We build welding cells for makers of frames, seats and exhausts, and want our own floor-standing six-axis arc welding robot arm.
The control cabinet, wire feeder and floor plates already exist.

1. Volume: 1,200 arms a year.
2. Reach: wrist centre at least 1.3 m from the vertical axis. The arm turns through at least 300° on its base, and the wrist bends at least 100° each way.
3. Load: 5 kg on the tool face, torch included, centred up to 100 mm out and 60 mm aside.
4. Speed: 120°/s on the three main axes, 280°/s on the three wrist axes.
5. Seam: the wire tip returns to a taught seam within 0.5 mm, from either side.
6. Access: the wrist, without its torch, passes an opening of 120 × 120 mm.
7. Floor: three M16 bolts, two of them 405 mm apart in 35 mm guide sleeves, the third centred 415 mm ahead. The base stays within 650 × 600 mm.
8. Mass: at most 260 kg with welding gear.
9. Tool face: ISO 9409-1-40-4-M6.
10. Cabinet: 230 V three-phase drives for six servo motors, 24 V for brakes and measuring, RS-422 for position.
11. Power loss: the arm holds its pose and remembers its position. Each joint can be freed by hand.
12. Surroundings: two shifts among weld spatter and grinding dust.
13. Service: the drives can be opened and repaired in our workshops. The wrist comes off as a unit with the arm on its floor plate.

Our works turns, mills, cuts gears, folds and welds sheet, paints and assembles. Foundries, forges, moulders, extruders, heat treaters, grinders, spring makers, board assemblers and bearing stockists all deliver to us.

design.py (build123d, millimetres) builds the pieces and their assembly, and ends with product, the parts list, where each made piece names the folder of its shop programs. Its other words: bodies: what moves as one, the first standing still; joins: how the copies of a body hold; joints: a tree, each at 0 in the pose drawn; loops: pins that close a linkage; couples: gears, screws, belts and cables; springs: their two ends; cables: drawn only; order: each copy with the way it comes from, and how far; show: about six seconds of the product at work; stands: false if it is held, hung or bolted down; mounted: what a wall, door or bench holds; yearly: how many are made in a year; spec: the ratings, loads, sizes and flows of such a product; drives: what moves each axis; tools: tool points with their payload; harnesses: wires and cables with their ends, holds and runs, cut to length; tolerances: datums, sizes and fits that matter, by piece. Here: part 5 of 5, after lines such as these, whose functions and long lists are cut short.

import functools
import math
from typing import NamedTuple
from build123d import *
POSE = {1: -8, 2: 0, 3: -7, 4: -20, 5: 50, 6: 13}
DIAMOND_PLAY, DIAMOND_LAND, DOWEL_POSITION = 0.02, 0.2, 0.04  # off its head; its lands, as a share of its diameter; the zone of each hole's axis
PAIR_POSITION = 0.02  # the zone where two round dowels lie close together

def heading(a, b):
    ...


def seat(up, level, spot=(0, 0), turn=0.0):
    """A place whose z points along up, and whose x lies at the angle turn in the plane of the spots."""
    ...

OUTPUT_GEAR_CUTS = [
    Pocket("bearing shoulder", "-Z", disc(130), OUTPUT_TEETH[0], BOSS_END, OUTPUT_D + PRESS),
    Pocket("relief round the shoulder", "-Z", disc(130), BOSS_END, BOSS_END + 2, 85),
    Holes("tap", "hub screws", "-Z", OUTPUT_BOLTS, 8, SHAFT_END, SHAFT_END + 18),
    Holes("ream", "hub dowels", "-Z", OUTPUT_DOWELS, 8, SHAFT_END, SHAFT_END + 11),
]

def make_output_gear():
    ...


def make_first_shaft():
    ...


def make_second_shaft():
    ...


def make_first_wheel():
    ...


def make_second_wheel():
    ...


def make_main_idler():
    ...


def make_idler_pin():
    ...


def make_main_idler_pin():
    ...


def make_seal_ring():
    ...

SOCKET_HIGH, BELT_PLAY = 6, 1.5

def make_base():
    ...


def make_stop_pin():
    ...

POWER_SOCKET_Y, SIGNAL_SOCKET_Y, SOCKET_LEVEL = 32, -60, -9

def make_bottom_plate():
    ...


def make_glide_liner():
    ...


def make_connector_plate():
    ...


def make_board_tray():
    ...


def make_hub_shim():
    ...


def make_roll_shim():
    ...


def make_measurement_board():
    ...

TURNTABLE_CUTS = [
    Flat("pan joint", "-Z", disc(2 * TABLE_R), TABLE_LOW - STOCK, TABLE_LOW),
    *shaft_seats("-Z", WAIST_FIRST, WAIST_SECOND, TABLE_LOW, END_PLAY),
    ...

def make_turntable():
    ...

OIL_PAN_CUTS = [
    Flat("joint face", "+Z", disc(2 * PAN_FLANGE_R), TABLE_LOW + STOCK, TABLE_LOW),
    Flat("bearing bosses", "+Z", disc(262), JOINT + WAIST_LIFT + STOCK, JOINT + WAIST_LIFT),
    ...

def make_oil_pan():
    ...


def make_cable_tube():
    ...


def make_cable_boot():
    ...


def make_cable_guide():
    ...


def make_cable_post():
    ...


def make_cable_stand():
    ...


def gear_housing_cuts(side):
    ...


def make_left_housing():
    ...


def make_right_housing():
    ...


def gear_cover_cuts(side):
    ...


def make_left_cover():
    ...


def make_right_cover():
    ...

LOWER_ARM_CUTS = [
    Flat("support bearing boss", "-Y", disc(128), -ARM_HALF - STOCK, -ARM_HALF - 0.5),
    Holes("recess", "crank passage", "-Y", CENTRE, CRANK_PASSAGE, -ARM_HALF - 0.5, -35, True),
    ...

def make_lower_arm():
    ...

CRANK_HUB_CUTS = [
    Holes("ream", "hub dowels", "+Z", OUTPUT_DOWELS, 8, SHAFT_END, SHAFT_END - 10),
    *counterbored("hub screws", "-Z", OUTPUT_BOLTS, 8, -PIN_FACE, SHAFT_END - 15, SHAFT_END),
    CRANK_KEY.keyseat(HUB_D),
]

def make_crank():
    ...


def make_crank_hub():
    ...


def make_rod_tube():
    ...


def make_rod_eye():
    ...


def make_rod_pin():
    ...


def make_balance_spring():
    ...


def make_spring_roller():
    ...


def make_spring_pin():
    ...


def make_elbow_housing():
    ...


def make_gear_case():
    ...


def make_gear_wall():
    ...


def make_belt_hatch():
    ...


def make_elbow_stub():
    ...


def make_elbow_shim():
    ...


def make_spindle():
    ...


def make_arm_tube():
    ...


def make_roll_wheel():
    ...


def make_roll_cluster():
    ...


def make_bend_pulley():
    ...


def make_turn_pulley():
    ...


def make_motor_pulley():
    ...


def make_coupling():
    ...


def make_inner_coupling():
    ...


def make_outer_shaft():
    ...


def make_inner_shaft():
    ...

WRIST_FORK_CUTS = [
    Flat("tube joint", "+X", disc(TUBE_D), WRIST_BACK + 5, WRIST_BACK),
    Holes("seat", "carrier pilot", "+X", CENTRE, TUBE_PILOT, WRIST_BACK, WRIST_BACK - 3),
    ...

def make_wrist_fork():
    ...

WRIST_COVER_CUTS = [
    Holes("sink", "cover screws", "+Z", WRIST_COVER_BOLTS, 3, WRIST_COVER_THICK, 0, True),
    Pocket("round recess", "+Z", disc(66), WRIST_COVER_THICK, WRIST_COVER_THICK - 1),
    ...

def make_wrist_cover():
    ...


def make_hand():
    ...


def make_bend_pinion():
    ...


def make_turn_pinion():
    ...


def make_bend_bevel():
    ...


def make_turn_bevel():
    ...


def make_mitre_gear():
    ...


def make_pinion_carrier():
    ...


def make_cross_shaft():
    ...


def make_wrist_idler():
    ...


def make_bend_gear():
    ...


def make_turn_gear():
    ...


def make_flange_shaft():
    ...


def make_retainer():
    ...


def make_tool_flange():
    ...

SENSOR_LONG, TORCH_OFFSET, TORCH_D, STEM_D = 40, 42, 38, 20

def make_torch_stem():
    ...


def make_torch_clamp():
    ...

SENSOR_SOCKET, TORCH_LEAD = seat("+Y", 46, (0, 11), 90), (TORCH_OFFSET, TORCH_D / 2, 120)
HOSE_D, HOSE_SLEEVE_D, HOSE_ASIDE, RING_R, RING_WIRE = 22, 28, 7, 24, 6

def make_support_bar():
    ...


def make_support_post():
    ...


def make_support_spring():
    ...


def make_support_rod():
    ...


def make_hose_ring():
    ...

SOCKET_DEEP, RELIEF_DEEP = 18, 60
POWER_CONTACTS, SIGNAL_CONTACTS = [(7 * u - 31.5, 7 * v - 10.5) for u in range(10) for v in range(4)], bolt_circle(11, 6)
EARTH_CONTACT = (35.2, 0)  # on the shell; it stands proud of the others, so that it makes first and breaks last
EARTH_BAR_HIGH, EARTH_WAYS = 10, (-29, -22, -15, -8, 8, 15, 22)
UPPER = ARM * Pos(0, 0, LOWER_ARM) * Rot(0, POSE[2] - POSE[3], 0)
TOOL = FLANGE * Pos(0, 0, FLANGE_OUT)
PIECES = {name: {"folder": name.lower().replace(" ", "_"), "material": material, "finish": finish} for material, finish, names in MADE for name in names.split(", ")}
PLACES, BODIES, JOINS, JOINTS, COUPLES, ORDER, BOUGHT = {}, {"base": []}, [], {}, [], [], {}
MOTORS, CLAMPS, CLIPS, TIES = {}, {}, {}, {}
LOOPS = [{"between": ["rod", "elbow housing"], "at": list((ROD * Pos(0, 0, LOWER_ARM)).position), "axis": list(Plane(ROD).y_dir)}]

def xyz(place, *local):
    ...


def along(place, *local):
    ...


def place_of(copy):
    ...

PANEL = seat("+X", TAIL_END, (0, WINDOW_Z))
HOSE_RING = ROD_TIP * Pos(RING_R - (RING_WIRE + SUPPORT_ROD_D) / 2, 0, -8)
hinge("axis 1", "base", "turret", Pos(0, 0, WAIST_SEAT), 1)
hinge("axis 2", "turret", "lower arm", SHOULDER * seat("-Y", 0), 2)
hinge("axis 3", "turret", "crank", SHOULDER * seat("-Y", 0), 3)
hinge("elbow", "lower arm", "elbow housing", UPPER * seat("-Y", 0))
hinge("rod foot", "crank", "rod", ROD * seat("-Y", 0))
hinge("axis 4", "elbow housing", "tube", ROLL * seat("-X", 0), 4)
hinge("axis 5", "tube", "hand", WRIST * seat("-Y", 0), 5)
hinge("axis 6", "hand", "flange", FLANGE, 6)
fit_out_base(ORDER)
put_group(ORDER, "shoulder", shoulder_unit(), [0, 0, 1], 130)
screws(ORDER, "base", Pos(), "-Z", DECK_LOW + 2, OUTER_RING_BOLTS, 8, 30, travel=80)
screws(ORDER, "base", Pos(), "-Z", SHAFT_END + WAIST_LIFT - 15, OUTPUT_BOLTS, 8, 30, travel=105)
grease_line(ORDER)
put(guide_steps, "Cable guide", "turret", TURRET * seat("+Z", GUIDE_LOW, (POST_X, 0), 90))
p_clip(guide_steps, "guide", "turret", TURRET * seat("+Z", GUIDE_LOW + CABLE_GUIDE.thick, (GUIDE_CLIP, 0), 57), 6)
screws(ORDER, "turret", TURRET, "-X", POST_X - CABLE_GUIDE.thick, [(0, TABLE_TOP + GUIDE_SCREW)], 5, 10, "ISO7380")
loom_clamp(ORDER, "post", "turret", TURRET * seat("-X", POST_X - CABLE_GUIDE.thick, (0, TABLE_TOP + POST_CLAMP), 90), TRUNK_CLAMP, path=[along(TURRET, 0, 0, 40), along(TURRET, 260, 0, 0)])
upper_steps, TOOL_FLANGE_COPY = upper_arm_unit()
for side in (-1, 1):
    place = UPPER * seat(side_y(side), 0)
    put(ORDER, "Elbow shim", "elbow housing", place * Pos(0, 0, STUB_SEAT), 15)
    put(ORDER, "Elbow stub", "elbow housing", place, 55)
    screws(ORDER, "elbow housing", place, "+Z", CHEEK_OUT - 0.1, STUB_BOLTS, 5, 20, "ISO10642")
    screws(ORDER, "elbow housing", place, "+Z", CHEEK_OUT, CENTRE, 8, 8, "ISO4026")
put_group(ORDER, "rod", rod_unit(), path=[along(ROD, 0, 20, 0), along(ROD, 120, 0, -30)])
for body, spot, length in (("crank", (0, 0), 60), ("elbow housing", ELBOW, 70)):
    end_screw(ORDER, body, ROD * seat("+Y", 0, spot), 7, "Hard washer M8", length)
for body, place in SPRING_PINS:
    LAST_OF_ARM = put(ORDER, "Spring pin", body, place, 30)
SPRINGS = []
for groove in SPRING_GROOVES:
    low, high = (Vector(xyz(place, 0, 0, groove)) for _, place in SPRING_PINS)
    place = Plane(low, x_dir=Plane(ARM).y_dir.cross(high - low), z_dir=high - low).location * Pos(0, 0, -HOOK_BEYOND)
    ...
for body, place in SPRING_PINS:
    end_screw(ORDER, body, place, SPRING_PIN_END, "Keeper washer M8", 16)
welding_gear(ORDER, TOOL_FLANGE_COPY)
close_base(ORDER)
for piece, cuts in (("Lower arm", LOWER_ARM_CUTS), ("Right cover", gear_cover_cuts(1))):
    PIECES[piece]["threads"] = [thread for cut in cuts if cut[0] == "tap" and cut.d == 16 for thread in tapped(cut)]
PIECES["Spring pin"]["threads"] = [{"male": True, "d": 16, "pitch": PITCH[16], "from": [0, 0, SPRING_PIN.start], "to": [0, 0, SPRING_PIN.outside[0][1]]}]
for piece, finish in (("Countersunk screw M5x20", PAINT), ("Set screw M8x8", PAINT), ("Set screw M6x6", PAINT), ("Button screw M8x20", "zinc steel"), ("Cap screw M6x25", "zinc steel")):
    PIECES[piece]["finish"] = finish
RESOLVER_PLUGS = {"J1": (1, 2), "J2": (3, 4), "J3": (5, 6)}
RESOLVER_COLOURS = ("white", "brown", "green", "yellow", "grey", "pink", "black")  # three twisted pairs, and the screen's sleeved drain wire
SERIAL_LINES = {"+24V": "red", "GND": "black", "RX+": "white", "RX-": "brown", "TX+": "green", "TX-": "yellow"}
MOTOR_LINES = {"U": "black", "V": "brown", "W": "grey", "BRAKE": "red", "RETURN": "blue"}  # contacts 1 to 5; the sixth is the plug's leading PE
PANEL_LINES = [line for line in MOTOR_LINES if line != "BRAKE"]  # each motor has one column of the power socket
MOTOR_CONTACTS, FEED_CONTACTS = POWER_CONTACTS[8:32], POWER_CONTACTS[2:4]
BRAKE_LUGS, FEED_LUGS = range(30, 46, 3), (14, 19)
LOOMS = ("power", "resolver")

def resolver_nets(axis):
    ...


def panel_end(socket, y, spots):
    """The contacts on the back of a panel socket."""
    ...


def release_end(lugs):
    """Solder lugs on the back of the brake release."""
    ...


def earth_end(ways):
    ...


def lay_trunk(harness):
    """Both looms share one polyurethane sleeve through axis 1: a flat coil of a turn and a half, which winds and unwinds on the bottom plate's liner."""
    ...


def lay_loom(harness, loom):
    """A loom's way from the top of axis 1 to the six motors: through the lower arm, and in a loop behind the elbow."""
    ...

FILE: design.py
def wire_motors(harness):
    """Earth comes in on the socket's own PE contact, and goes from the bar on the base to each motor. The socket's flange bonds the plate, which is bare under it."""
    harness["ends"]["panel"] = panel_end("Power socket-1", POWER_SOCKET_Y, MOTOR_CONTACTS)
    harness["ends"]["release"] = release_end(BRAKE_LUGS)
    harness["ends"]["earth"] = earth_end(EARTH_WAYS[: len(POSE)])
    harness["holds"]["relief"] = {"tie": "Power socket-1", "at": xyz(place_of("Power socket-1"), 0, -8.5, -RELIEF_DEEP), "along": along(PANEL)}
    service_loop = [[240, 48, 34], [246, 80, 32], [242, 112, 30], [218, 122, 28], [198, 102, 28], [190, 52, 30]]  # lets the tray draw 130 out
    harness["runs"] += [["panel", 42, "relief"], ["release", 78, [299, 6, 62], [283, 24, 42], "relief"]]
    harness["runs"] += [{"via": ["relief", 250, *service_loop, "base"], "cover": "sleeve"}, ["earth", 125, [192, 48, 33], "base"]]
    for axis in POSE:
        size, amps = (0.75, 4.2) if axis <= 3 else (0.5, 1.2)
        for pin, (line, colour) in enumerate(MOTOR_LINES.items(), 1):
            wire = [f"{size} mm2 {colour} flex", amps] if pin <= 3 else [f"0.34 mm2 {colour} flex", 0.4]
            source = f"panel.{len(PANEL_LINES) * (axis - 1) + PANEL_LINES.index(line) + 1}" if line in PANEL_LINES else f"release.{axis}"
            harness["wires"].append([f"{line}{axis}", source, f"power motor {axis}.{pin}", *wire])
        harness["wires"].append(["PE", f"earth.{axis}", f"power motor {axis}.6", f"{size} mm2 green-yellow flex"])


def wire_resolvers(harness):
    harness["holds"]["board"] = {"at": [266, 16, 20], "along": [-0.5, -1, 0.4]}
    harness["runs"].append({"via": ["board", 180, [272, 44, 14], [248, 68, 14], [212, 62, 17], [186, 40, 24], "base"], "cover": "sleeve"})
    for (ref, axes), length in zip(RESOLVER_PLUGS.items(), (70, 65, 60)):
        harness["ends"][ref] = {"board": "Measurement board-1", "ref": ref, "keyed": "labelled with its two axes"}
        harness["runs"].append([ref, length, "board"])
        for n, axis in enumerate(axes):
            cores = [[net, str(len(RESOLVER_COLOURS) * n + pin), str(pin), colour, 0.03] for pin, (net, colour) in enumerate(zip(resolver_nets(axis), RESOLVER_COLOURS), 1)]
            harness["cables"].append({"kind": "3x2x0.14 screened robot cable", "d": 4, "from": ref, "to": f"resolver motor {axis}", "cores": cores})


def arm_harness():
    harness = {"name": "Arm", "after": LAST_OF_ARM, "ends": {}, "holds": {}, "runs": [], "wires": [], "cables": []}
    lay_trunk(harness)
    for loom in LOOMS:
        lay_loom(harness, loom)
    wire_motors(harness)
    wire_resolvers(harness)
    return harness


HARNESSES = [
    arm_harness(),
    {
        "name": "Earth lead",
        "after": LAST_OF_ARM,
        "ends": {
            "shell": {"on": "Power socket-1", "by": "ferrule", "at": xyz(place_of("Power socket-1"), *EARTH_CONTACT, -SOCKET_DEEP), "out": along(PANEL, 0, 0, -1)},
            "bar": earth_end(EARTH_WAYS[len(POSE) :]),
        },
        "runs": [["shell", 195, [262, 52, 50], [222, 48, 50], [222, 72, 48], [255, 72, 48], "bar"]],
        "wires": [["PE", "shell.1", "bar.1", "2.5 mm2 green-yellow flex"]],
    },
    {
        "name": "Brake feed",
        "after": "Brake release-1",
        "ends": {"panel": panel_end("Power socket-1", POWER_SOCKET_Y, FEED_CONTACTS), "keys": release_end(FEED_LUGS)},
        "runs": [["panel", 48, "keys"]],
        "wires": [["BRAKES", "panel.1", "keys.1", "0.5 mm2 red flex", 2.4], ["RELEASE", "panel.2", "keys.2", "0.5 mm2 orange flex", 0.4]],
    },
    {
        "name": "Serial link",
        "after": LAST_OF_ARM,
        "ends": {"panel": panel_end("Signal socket-1", SIGNAL_SOCKET_Y, SIGNAL_CONTACTS), "board": {"board": "Measurement board-1", "ref": "J4"}},
        "runs": [{"via": ["panel", 50, "board"], "cover": "twisted"}],
        "wires": [[net, f"panel.{k + 1}", f"board.{k + 1}", f"0.25 mm2 {colour}", 0.3 * (k < 2)] for k, (net, colour) in enumerate(SERIAL_LINES.items())],
    },
    {
        "name": "Battery lead",
        "after": LAST_OF_ARM,
        "ends": {"cell": {"on": "Battery-1", "by": "lead", "at": xyz(place_of("Battery-1"), -28, 15, 12), "out": [-1, 0, 0], "row": [0, 1, 0], "pitch": 3}, "board": {"board": "Measurement board-1", "ref": "J5"}},
        "runs": [{"via": ["cell", 140, "board"], "cover": "twisted"}],
        "wires": [["VBAT", "cell.1", "board.1", "0.25 mm2 red", 0.01], ["GND", "cell.2", "board.2", "0.25 mm2 black", 0.01]],
    },
    {
        "name": "Crash lead",
        "ends": {
            "sensor": {"on": "Crash sensor-1", "by": "M8 4", "at": xyz(TOOL * SENSOR_SOCKET, 0, 0, SOCKET_HIGH), "out": along(TOOL * SENSOR_SOCKET), "exit": along(TOOL)},
            "torch": {"on": "Torch body-1", "by": "lead", "at": xyz(TOOL, *TORCH_LEAD), "out": along(TOOL, 0, 1, 0)},
        },
        "runs": [["sensor", 145, "torch"]],
        "cables": [{"kind": "2x0.25 robot cable", "d": 4, "from": "sensor", "to": "torch", "cores": [["STOP+", "1", "1", "brown", 0.05], ["STOP", "2", "2", "white", 0.05]]}],
    },
]


def copies(piece, shape=None):
    shape = shape or BOUGHT[piece]()
    return [place * shape for place in PLACES[piece]]


if __name__ == "__main__":
    assembly = Compound(
        children=[
            *copies("Base", make_base()),  # Base
            *copies("Turntable", make_turntable()),  # Turntable
            *copies("Oil pan", make_oil_pan()),  # Oil pan
            *copies("Left housing", make_left_housing()),  # Left housing
            *copies("Right housing", make_right_housing()),  # Right housing
            *copies("Left cover", make_left_cover()),  # Left cover
            *copies("Right cover", make_right_cover()),  # Right cover
            *copies("Hand", make_hand()),  # Hand
            *copies("Lower arm", make_lower_arm()),  # Lower arm
            *copies("Crank", make_crank()),  # Crank
            *copies("Elbow housing", make_elbow_housing()),  # Elbow housing
            *copies("Gear case", make_gear_case()),  # Gear case
            *copies("Wrist fork", make_wrist_fork()),  # Wrist fork
            *copies("Arm tube", make_arm_tube()),  # Arm tube
            *copies("Wrist cover", make_wrist_cover()),  # Wrist cover
            *copies("Gear wall", make_gear_wall()),  # Gear wall
            *copies("Bend pulley", make_bend_pulley()),  # Bend pulley
            *copies("Turn pulley", make_turn_pulley()),  # Turn pulley
            *copies("Pinion carrier", make_pinion_carrier()),  # Pinion carrier
            *copies("Torch stem", make_torch_stem()),  # Torch stem
            *copies("Torch clamp", make_torch_clamp()),  # Torch clamp
            *copies("Output gear", make_output_gear()),  # Output gear
            *copies("First shaft", make_first_shaft()),  # First shaft
            *copies("Second shaft", make_second_shaft()),  # Second shaft
            *copies("First wheel", make_first_wheel()),  # First wheel
            *copies("Second wheel", make_second_wheel()),  # Second wheel
            *copies("Main idler", make_main_idler()),  # Main idler
            *copies("Roll wheel", make_roll_wheel()),  # Roll wheel
            *copies("Roll cluster", make_roll_cluster()),  # Roll cluster
            *copies("Cross shaft", make_cross_shaft()),  # Cross shaft
            *copies("Wrist idler", make_wrist_idler()),  # Wrist idler
            *copies("Bend gear", make_bend_gear()),  # Bend gear
            *copies("Turn gear", make_turn_gear()),  # Turn gear
            *copies("Bend pinion", make_bend_pinion()),  # Bend pinion
            *copies("Turn pinion", make_turn_pinion()),  # Turn pinion
            *copies("Bend bevel", make_bend_bevel()),  # Bend bevel
            *copies("Turn bevel", make_turn_bevel()),  # Turn bevel
            *copies("Mitre gear", make_mitre_gear()),  # Mitre gear
            *copies("Seal ring", make_seal_ring()),  # Seal ring
            *copies("Idler pin", make_idler_pin()),  # Idler pin
            *copies("Main idler pin", make_main_idler_pin()),  # Main idler pin
            *copies("Rod pin", make_rod_pin()),  # Rod pin
            *copies("Flange shaft", make_flange_shaft()),  # Flange shaft
            *copies("Tool flange", make_tool_flange()),  # Tool flange
            *copies("Elbow stub", make_elbow_stub()),  # Elbow stub
            *copies("Spring pin", make_spring_pin()),  # Spring pin
            *copies("Cable tube", make_cable_tube()),  # Cable tube
            *copies("Coupling", make_coupling()),  # Coupling
            *copies("Inner coupling", make_inner_coupling()),  # Inner coupling
            *copies("Motor pulley", make_motor_pulley()),  # Motor pulley
            *copies("Retainer", make_retainer()),  # Retainer
            *copies("Crank hub", make_crank_hub()),  # Crank hub
            *copies("Spring roller", make_spring_roller()),  # Spring roller
            *copies("Spindle", make_spindle()),  # Spindle
            *copies("Rod tube", make_rod_tube()),  # Rod tube
            *copies("Rod eye", make_rod_eye()),  # Rod eye
            *copies("Outer shaft", make_outer_shaft()),  # Outer shaft
            *copies("Inner shaft", make_inner_shaft()),  # Inner shaft
            *copies("Stop pin", make_stop_pin()),  # Stop pin
            *copies("Bottom plate", make_bottom_plate()),  # Bottom plate
            *copies("Cable post", make_cable_post()),  # Cable post
            *copies("Cable stand", make_cable_stand()),  # Cable stand
            *copies("Cable guide", make_cable_guide()),  # Cable guide
            *copies("Belt hatch", make_belt_hatch()),  # Belt hatch
            *copies("Hub shim", make_hub_shim()),  # Hub shim
            *copies("Roll shim", make_roll_shim()),  # Roll shim
            *copies("Elbow shim", make_elbow_shim()),  # Elbow shim
            *copies("Connector plate", make_connector_plate()),  # Connector plate
            *copies("Board tray", make_board_tray()),  # Board tray
            *copies("Support bar", make_support_bar()),  # Support bar
            *copies("Support post", make_support_post()),  # Support post
            *copies("Support rod", make_support_rod()),  # Support rod
            *copies("Hose ring", make_hose_ring()),  # Hose ring
            *copies("Balance spring", make_balance_spring()),  # Balance spring
            *copies("Support spring", make_support_spring()),  # Support spring
            *copies("Measurement board", make_measurement_board()),  # Measurement board
            *copies("Cable boot", make_cable_boot()),  # Cable boot
            *copies("Glide liner", make_glide_liner()),  # Glide liner
            *copies("Arm clamp"),  # Arm clamp
            *copies("Battery"),  # Battery
            *copies("Bearing 32005 inner ring"),  # Bearing 32005 inner ring
            *copies("Bearing 32005 outer ring"),  # Bearing 32005 outer ring
            *copies("Bearing 4202 inner ring"),  # Bearing 4202 inner ring
            *copies("Bearing 4202 outer ring"),  # Bearing 4202 outer ring
            *copies("Bearing 6001 2RS inner ring"),  # Bearing 6001 2RS inner ring
            *copies("Bearing 6001 2RS outer ring"),  # Bearing 6001 2RS outer ring
            *copies("Bearing 6001 inner ring"),  # Bearing 6001 inner ring
            *copies("Bearing 6001 outer ring"),  # Bearing 6001 outer ring
            *copies("Bearing 608 inner ring"),  # Bearing 608 inner ring
            *copies("Bearing 608 outer ring"),  # Bearing 608 outer ring
            *copies("Bearing 6800 inner ring"),  # Bearing 6800 inner ring
            *copies("Bearing 6800 outer ring"),  # Bearing 6800 outer ring
            *copies("Bearing 6801 2RS inner ring"),  # Bearing 6801 2RS inner ring
            *copies("Bearing 6801 2RS outer ring"),  # Bearing 6801 2RS outer ring
            *copies("Bearing 6801 inner ring"),  # Bearing 6801 inner ring
            *copies("Bearing 6801 outer ring"),  # Bearing 6801 outer ring
            *copies("Bearing 6804 inner ring"),  # Bearing 6804 inner ring
            *copies("Bearing 6804 outer ring"),  # Bearing 6804 outer ring
            *copies("Bearing 6805 inner ring"),  # Bearing 6805 inner ring
            *copies("Bearing 6805 outer ring"),  # Bearing 6805 outer ring
            *copies("Bearing 6810 inner ring"),  # Bearing 6810 inner ring
            *copies("Bearing 6810 outer ring"),  # Bearing 6810 outer ring
            *copies("Bearing 6814 inner ring"),  # Bearing 6814 inner ring
            *copies("Bearing 6814 outer ring"),  # Bearing 6814 outer ring
            *copies("Bearing 6815 inner ring"),  # Bearing 6815 inner ring
            *copies("Bearing 6815 outer ring"),  # Bearing 6815 outer ring
            *copies("Bearing 6818 inner ring"),  # Bearing 6818 inner ring
            *copies("Bearing 6818 outer ring"),  # Bearing 6818 outer ring
            *copies("Bearing 688 inner ring"),  # Bearing 688 inner ring
            *copies("Bearing 688 outer ring"),  # Bearing 688 outer ring
            *copies("Bearing 696 inner ring"),  # Bearing 696 inner ring
            *copies("Bearing 696 outer ring"),  # Bearing 696 outer ring
            *copies("Bearing 7004 inner ring"),  # Bearing 7004 inner ring
            *copies("Bearing 7004 outer ring"),  # Bearing 7004 outer ring
            *copies("Bearing HK0808 inner ring"),  # Bearing HK0808 inner ring
            *copies("Bearing HK0808 outer ring"),  # Bearing HK0808 outer ring
            *copies("Bearing LL714649 inner ring"),  # Bearing LL714649 inner ring
            *copies("Bearing LL714649 outer ring"),  # Bearing LL714649 outer ring
            *copies("Bearing NJ203 inner ring"),  # Bearing NJ203 inner ring
            *copies("Bearing NJ203 outer ring"),  # Bearing NJ203 outer ring
            *copies("Boot bush"),  # Boot bush
            *copies("Brake release"),  # Brake release
            *copies("Buffer 20x10"),  # Buffer 20x10
            *copies("Buffer 30x10"),  # Buffer 30x10
            *copies("Button screw M3x6"),  # Button screw M3x6
            *copies("Button screw M4x12"),  # Button screw M4x12
            *copies("Button screw M4x8"),  # Button screw M4x8
            *copies("Button screw M5x10"),  # Button screw M5x10
            *copies("Button screw M5x20"),  # Button screw M5x20
            *copies("Button screw M5x30"),  # Button screw M5x30
            *copies("Button screw M6x16"),  # Button screw M6x16
            *copies("Button screw M8x16"),  # Button screw M8x16
            *copies("Button screw M8x20"),  # Button screw M8x20
            *copies("Button screw M8x60"),  # Button screw M8x60
            *copies("Button screw M8x70"),  # Button screw M8x70
            *copies("Cable bush"),  # Cable bush
            *copies("Cap screw M10x30"),  # Cap screw M10x30
            *copies("Cap screw M10x50"),  # Cap screw M10x50
            *copies("Cap screw M3x12"),  # Cap screw M3x12
            *copies("Cap screw M3x8"),  # Cap screw M3x8
            *copies("Cap screw M4x12"),  # Cap screw M4x12
            *copies("Cap screw M4x16"),  # Cap screw M4x16
            *copies("Cap screw M4x20"),  # Cap screw M4x20
            *copies("Cap screw M5x12"),  # Cap screw M5x12
            *copies("Cap screw M5x16"),  # Cap screw M5x16
            *copies("Cap screw M5x20"),  # Cap screw M5x20
            *copies("Cap screw M5x30"),  # Cap screw M5x30
            *copies("Cap screw M5x45"),  # Cap screw M5x45
            *copies("Cap screw M6x12"),  # Cap screw M6x12
            *copies("Cap screw M6x16"),  # Cap screw M6x16
            *copies("Cap screw M6x20"),  # Cap screw M6x20
            *copies("Cap screw M6x25"),  # Cap screw M6x25
            *copies("Cap screw M8x30"),  # Cap screw M8x30
            *copies("Countersunk screw M3x12"),  # Countersunk screw M3x12
            *copies("Countersunk screw M5x20"),  # Countersunk screw M5x20
            *copies("Countersunk screw M5x25"),  # Countersunk screw M5x25
            *copies("Crash sensor"),  # Crash sensor
            *copies("Cross pin 3x18"),  # Cross pin 3x18
            *copies("Cross pin 3x6"),  # Cross pin 3x6
            *copies("Diamond pin 6x14"),  # Diamond pin 6x14
            *copies("Diamond pin 6x16"),  # Diamond pin 6x16
            *copies("Diamond pin 6x24"),  # Diamond pin 6x24
            *copies("Dowel 3x8"),  # Dowel 3x8
            *copies("Dowel 6x14"),  # Dowel 6x14
            *copies("Dowel 6x16"),  # Dowel 6x16
            *copies("Dowel 6x24"),  # Dowel 6x24
            *copies("Dowel 8x20"),  # Dowel 8x20
            *copies("Earth bar"),  # Earth bar
            *copies("Grease line"),  # Grease line
            *copies("Grease nipple"),  # Grease nipple
            *copies("Grooved pin 10x35"),  # Grooved pin 10x35
            *copies("Grooved pin 8x18"),  # Grooved pin 8x18
            *copies("Hard washer M6"),  # Hard washer M6
            *copies("Hard washer M8"),  # Hard washer M8
            *copies("Hex screw M5x10"),  # Hex screw M5x10
            *copies("Hex screw M5x6"),  # Hex screw M5x6
            *copies("Hose sleeve"),  # Hose sleeve
            *copies("Hose tie"),  # Hose tie
            *copies("Idler spacer"),  # Idler spacer
            *copies("Inner bevel shim"),  # Inner bevel shim
            *copies("Keeper washer M8"),  # Keeper washer M8
            *copies("Key 22x14x18"),  # Key 22x14x18
            *copies("Key 5x5x12"),  # Key 5x5x12
            *copies("Key 5x5x8"),  # Key 5x5x8
            *copies("Key 8x7x14"),  # Key 8x7x14
            *copies("Main motor brake"),  # Main motor brake
            *copies("Main motor case"),  # Main motor case
            *copies("Main motor resolver"),  # Main motor resolver
            *copies("Main motor rotor"),  # Main motor rotor
            *copies("Main motor stator"),  # Main motor stator
            *copies("Mitre shim"),  # Mitre shim
            *copies("Motor O ring"),  # Motor O ring
            *copies("Oil plug"),  # Oil plug
            *copies("Outer bevel shim"),  # Outer bevel shim
            *copies("P-clip"),  # P-clip
            *copies("Pinion shim"),  # Pinion shim
            *copies("Power socket"),  # Power socket
            *copies("Release label"),  # Release label
            *copies("Roll O ring"),  # Roll O ring
            *copies("Roll motor brake"),  # Roll motor brake
            *copies("Roll motor case"),  # Roll motor case
            *copies("Roll motor resolver"),  # Roll motor resolver
            *copies("Roll motor rotor"),  # Roll motor rotor
            *copies("Roll motor stator"),  # Roll motor stator
            *copies("Roll stop sleeve"),  # Roll stop sleeve
            *copies("Set screw M4x8"),  # Set screw M4x8
            *copies("Set screw M4x6"),  # Set screw M4x6
            *copies("Set screw M5x6"),  # Set screw M5x6
            *copies("Set screw M6x10"),  # Set screw M6x10
            *copies("Set screw M6x6"),  # Set screw M6x6
            *copies("Set screw M8x8"),  # Set screw M8x8
            *copies("Shaft seal 26x34"),  # Shaft seal 26x34
            *copies("Shaft seal 32x47"),  # Shaft seal 32x47
            *copies("Shaft seal 42x55"),  # Shaft seal 42x55
            *copies("Shaft seal 45x55"),  # Shaft seal 45x55
            *copies("Shaft seal 76.2x95.25"),  # Shaft seal 76.2x95.25
            *copies("Shaft seal 80x100"),  # Shaft seal 80x100
            *copies("Shaft seal 90x110"),  # Shaft seal 90x110
            *copies("Signal socket"),  # Signal socket
            *copies("Standoff"),  # Standoff
            *copies("Stop sleeve"),  # Stop sleeve
            *copies("Thrust needle ring"),  # Thrust needle ring
            *copies("Thrust washer"),  # Thrust washer
            *copies("Tie mount"),  # Tie mount
            *copies("Toothed belt 177"),  # Toothed belt 177
            *copies("Toothed belt 219"),  # Toothed belt 219
            *copies("Torch body"),  # Torch body
            *copies("Torch neck"),  # Torch neck
            *copies("Trunk clamp"),  # Trunk clamp
            *copies("V-ring"),  # V-ring
            *copies("Waist bearing inner ring"),  # Waist bearing inner ring
            *copies("Waist bearing outer ring"),  # Waist bearing outer ring
            *copies("Wrist motor brake"),  # Wrist motor brake
            *copies("Wrist motor case"),  # Wrist motor case
            *copies("Wrist motor resolver"),  # Wrist motor resolver
            *copies("Wrist motor rotor"),  # Wrist motor rotor
            *copies("Wrist motor stator"),  # Wrist motor stator
            *copies("Wrist shim"),  # Wrist shim
        ]
    )

# Rated and peak N m, and degrees a second. Ratios of 150, 150, 150, 49, 57 and 30 give 430, 430, 430, 29, 31 and 15 N m in duty;
# the drives' current limits keep axes 3 to 6 within what the rod and the wrist's bearings and teeth bear
RATINGS = {1: (420, 700, 120), 2: (420, 700, 120), 3: (300, 450, 120), 4: (20, 30, 280), 5: (16, 24, 280), 6: (8, 12, 280)}


def dowelled(cuts, note, position):
    """A joint face and its two dowel holes are a piece's datums; the holes are reamed in the clamping that cuts its seats."""
    holes = [(seat(cut.up, cut.top, spot, heading(*cut.spots)), cut.d / 2) for cut in cuts if cut.note == note for spot in cut.spots]
    walls = [xyz(place, 0, r, -2) for place, r in holes]
    place, r = holes[0]
    return {"datums": [xyz(place, 0, r + 1.5, 0), *walls[:2]], "features": [{"at": at, "position": position} for at in walls]}


TOLERANCES = {
    "Turntable": dowelled(TURNTABLE_CUTS, "pan dowels", DOWEL_POSITION),
    "Oil pan": dowelled(OIL_PAN_CUTS, "dowels", DOWEL_POSITION),
    "Left housing": dowelled(gear_housing_cuts(-1), "cover dowels", DOWEL_POSITION),
    "Right housing": dowelled(gear_housing_cuts(1), "cover dowels", DOWEL_POSITION),
    "Left cover": dowelled(gear_cover_cuts(-1), "dowels", DOWEL_POSITION),
    "Right cover": dowelled(gear_cover_cuts(1), "dowels", DOWEL_POSITION),
    "Output gear": dowelled(OUTPUT_GEAR_CUTS, "hub dowels", PAIR_POSITION),
    "Lower arm": dowelled(LOWER_ARM_CUTS, "hub dowels", PAIR_POSITION),
    "Crank hub": dowelled(CRANK_HUB_CUTS, "hub dowels", PAIR_POSITION),
    "Wrist fork": dowelled(WRIST_FORK_CUTS, "cover dowels", PAIR_POSITION),
    "Wrist cover": dowelled(WRIST_COVER_CUTS, "dowels", PAIR_POSITION),
}

product = {
    "name": "IRB 1400 arc welding robot",
    "yearly": 1200,
    "pieces": PIECES,
    "tolerances": TOLERANCES,
    "bodies": BODIES,
    "joins": JOINS,
    "joints": list(JOINTS.values()),
    "loops": LOOPS,
    "couples": COUPLES,
    "springs": SPRINGS,
    "drives": [
        {"joint": f"axis {axis}", "by": list(MOTORS[axis]), "rated": rated, "peak": peak, "speed": speed, "brake": True, **({"with": f"axis {axis - 1}"} if axis > 4 else {})}
        for axis, (rated, peak, speed) in RATINGS.items()
    ],
    "tools": [{"on": TOOL_FLANGE_COPY, "at": xyz(TOOL), "payload_kg": 5}],
    # Supply, from the cabinet through the two sockets on the base; its two-channel stop chain cuts the drives and lets the brakes close:
    #   motors 1 to 3: a three-phase drive each, 230 V, 4.2 A in duty and 7 A at peak, Arm harness
    #   motors 4 to 6: a three-phase drive each, 230 V, 1.2 A at most, Arm harness
    #   six brakes: the brake contactor, 24 V, 2.4 A, Brake feed; then 0.4 A through the break contact of each one's key, Arm harness, which also earths each motor; the Earth lead earths the base
    #   brake release: 24 V, 0.4 A a key, from ahead of the stop chain, or from a battery plugged on the power socket, Brake feed; a held key feeds its own brake alone
    #   measurement board: 24 V, 0.3 A, and RS-422, Serial link; its own 5 V, 30 mA; 3.6 V from the battery, Battery lead
    #   six resolvers: the board's 4 kHz stage, 30 mA each, and its filtered differential inputs, screened twisted pairs in the Arm harness
    #   crash sensor: its contact, 24 V, 50 mA, opens the cabinet's stop input; Crash lead, then two cores of the torch's hose package and the feeder's control cable
    "harnesses": HARNESSES,
    "cables": [
        {
            "d": HOSE_D,
            "finish": "black rubber",
            "through": [
                ["flange", xyz(TOOL, TORCH_OFFSET, 0, 75), along(TOOL, 0.3, 0, -1)],
                ["flange", xyz(TOOL, 66, 0, 0), along(TOOL, 0.1, 0, -1)],
                ["elbow housing", xyz(UPPER, -690, -5, 208), along(UPPER, 1, -0.4, 0.7)],
                ["elbow housing", xyz(HOSE_RING, HOSE_ASIDE, 0, 20), along(HOSE_RING, 0, 0, -1)],
                ["elbow housing", xyz(HOSE_RING, HOSE_ASIDE, 0, -190), along(HOSE_RING, 0, 0, -1)],
            ],
        }
    ],
    "order": ORDER,
    "show": [
        {"move": {"axis 1": 45, "axis 2": -25, "axis 3": -20, "axis 4": 60, "axis 5": -40, "axis 6": -120}, "seconds": 1.2},
        {"move": {"axis 1": 28, "axis 2": 46, "axis 3": 22, "axis 4": 35, "axis 5": 10, "axis 6": -60}, "seconds": 1.5},
        {"move": {"axis 1": 8, "axis 2": 37, "axis 3": 27, "axis 4": 20, "axis 5": 5, "axis 6": -35}, "seconds": 1.2, "steady": True},
        {"move": {"axis 1": -12, "axis 2": 46, "axis 3": 22, "axis 4": 5, "axis 5": 10, "axis 6": -10}, "seconds": 1.2, "steady": True},
        {"move": {f"axis {axis}": 0 for axis in POSE}, "seconds": 1.2},
    ],
    "stands": False,
    "mounted": ["Base-1"],
    "spec": {"mates": [[TOOL_FLANGE_COPY, "PCD 40"]], "grams": 229000},  # the arm's 225 kg, and an estimated 4 kg of welding gear
}
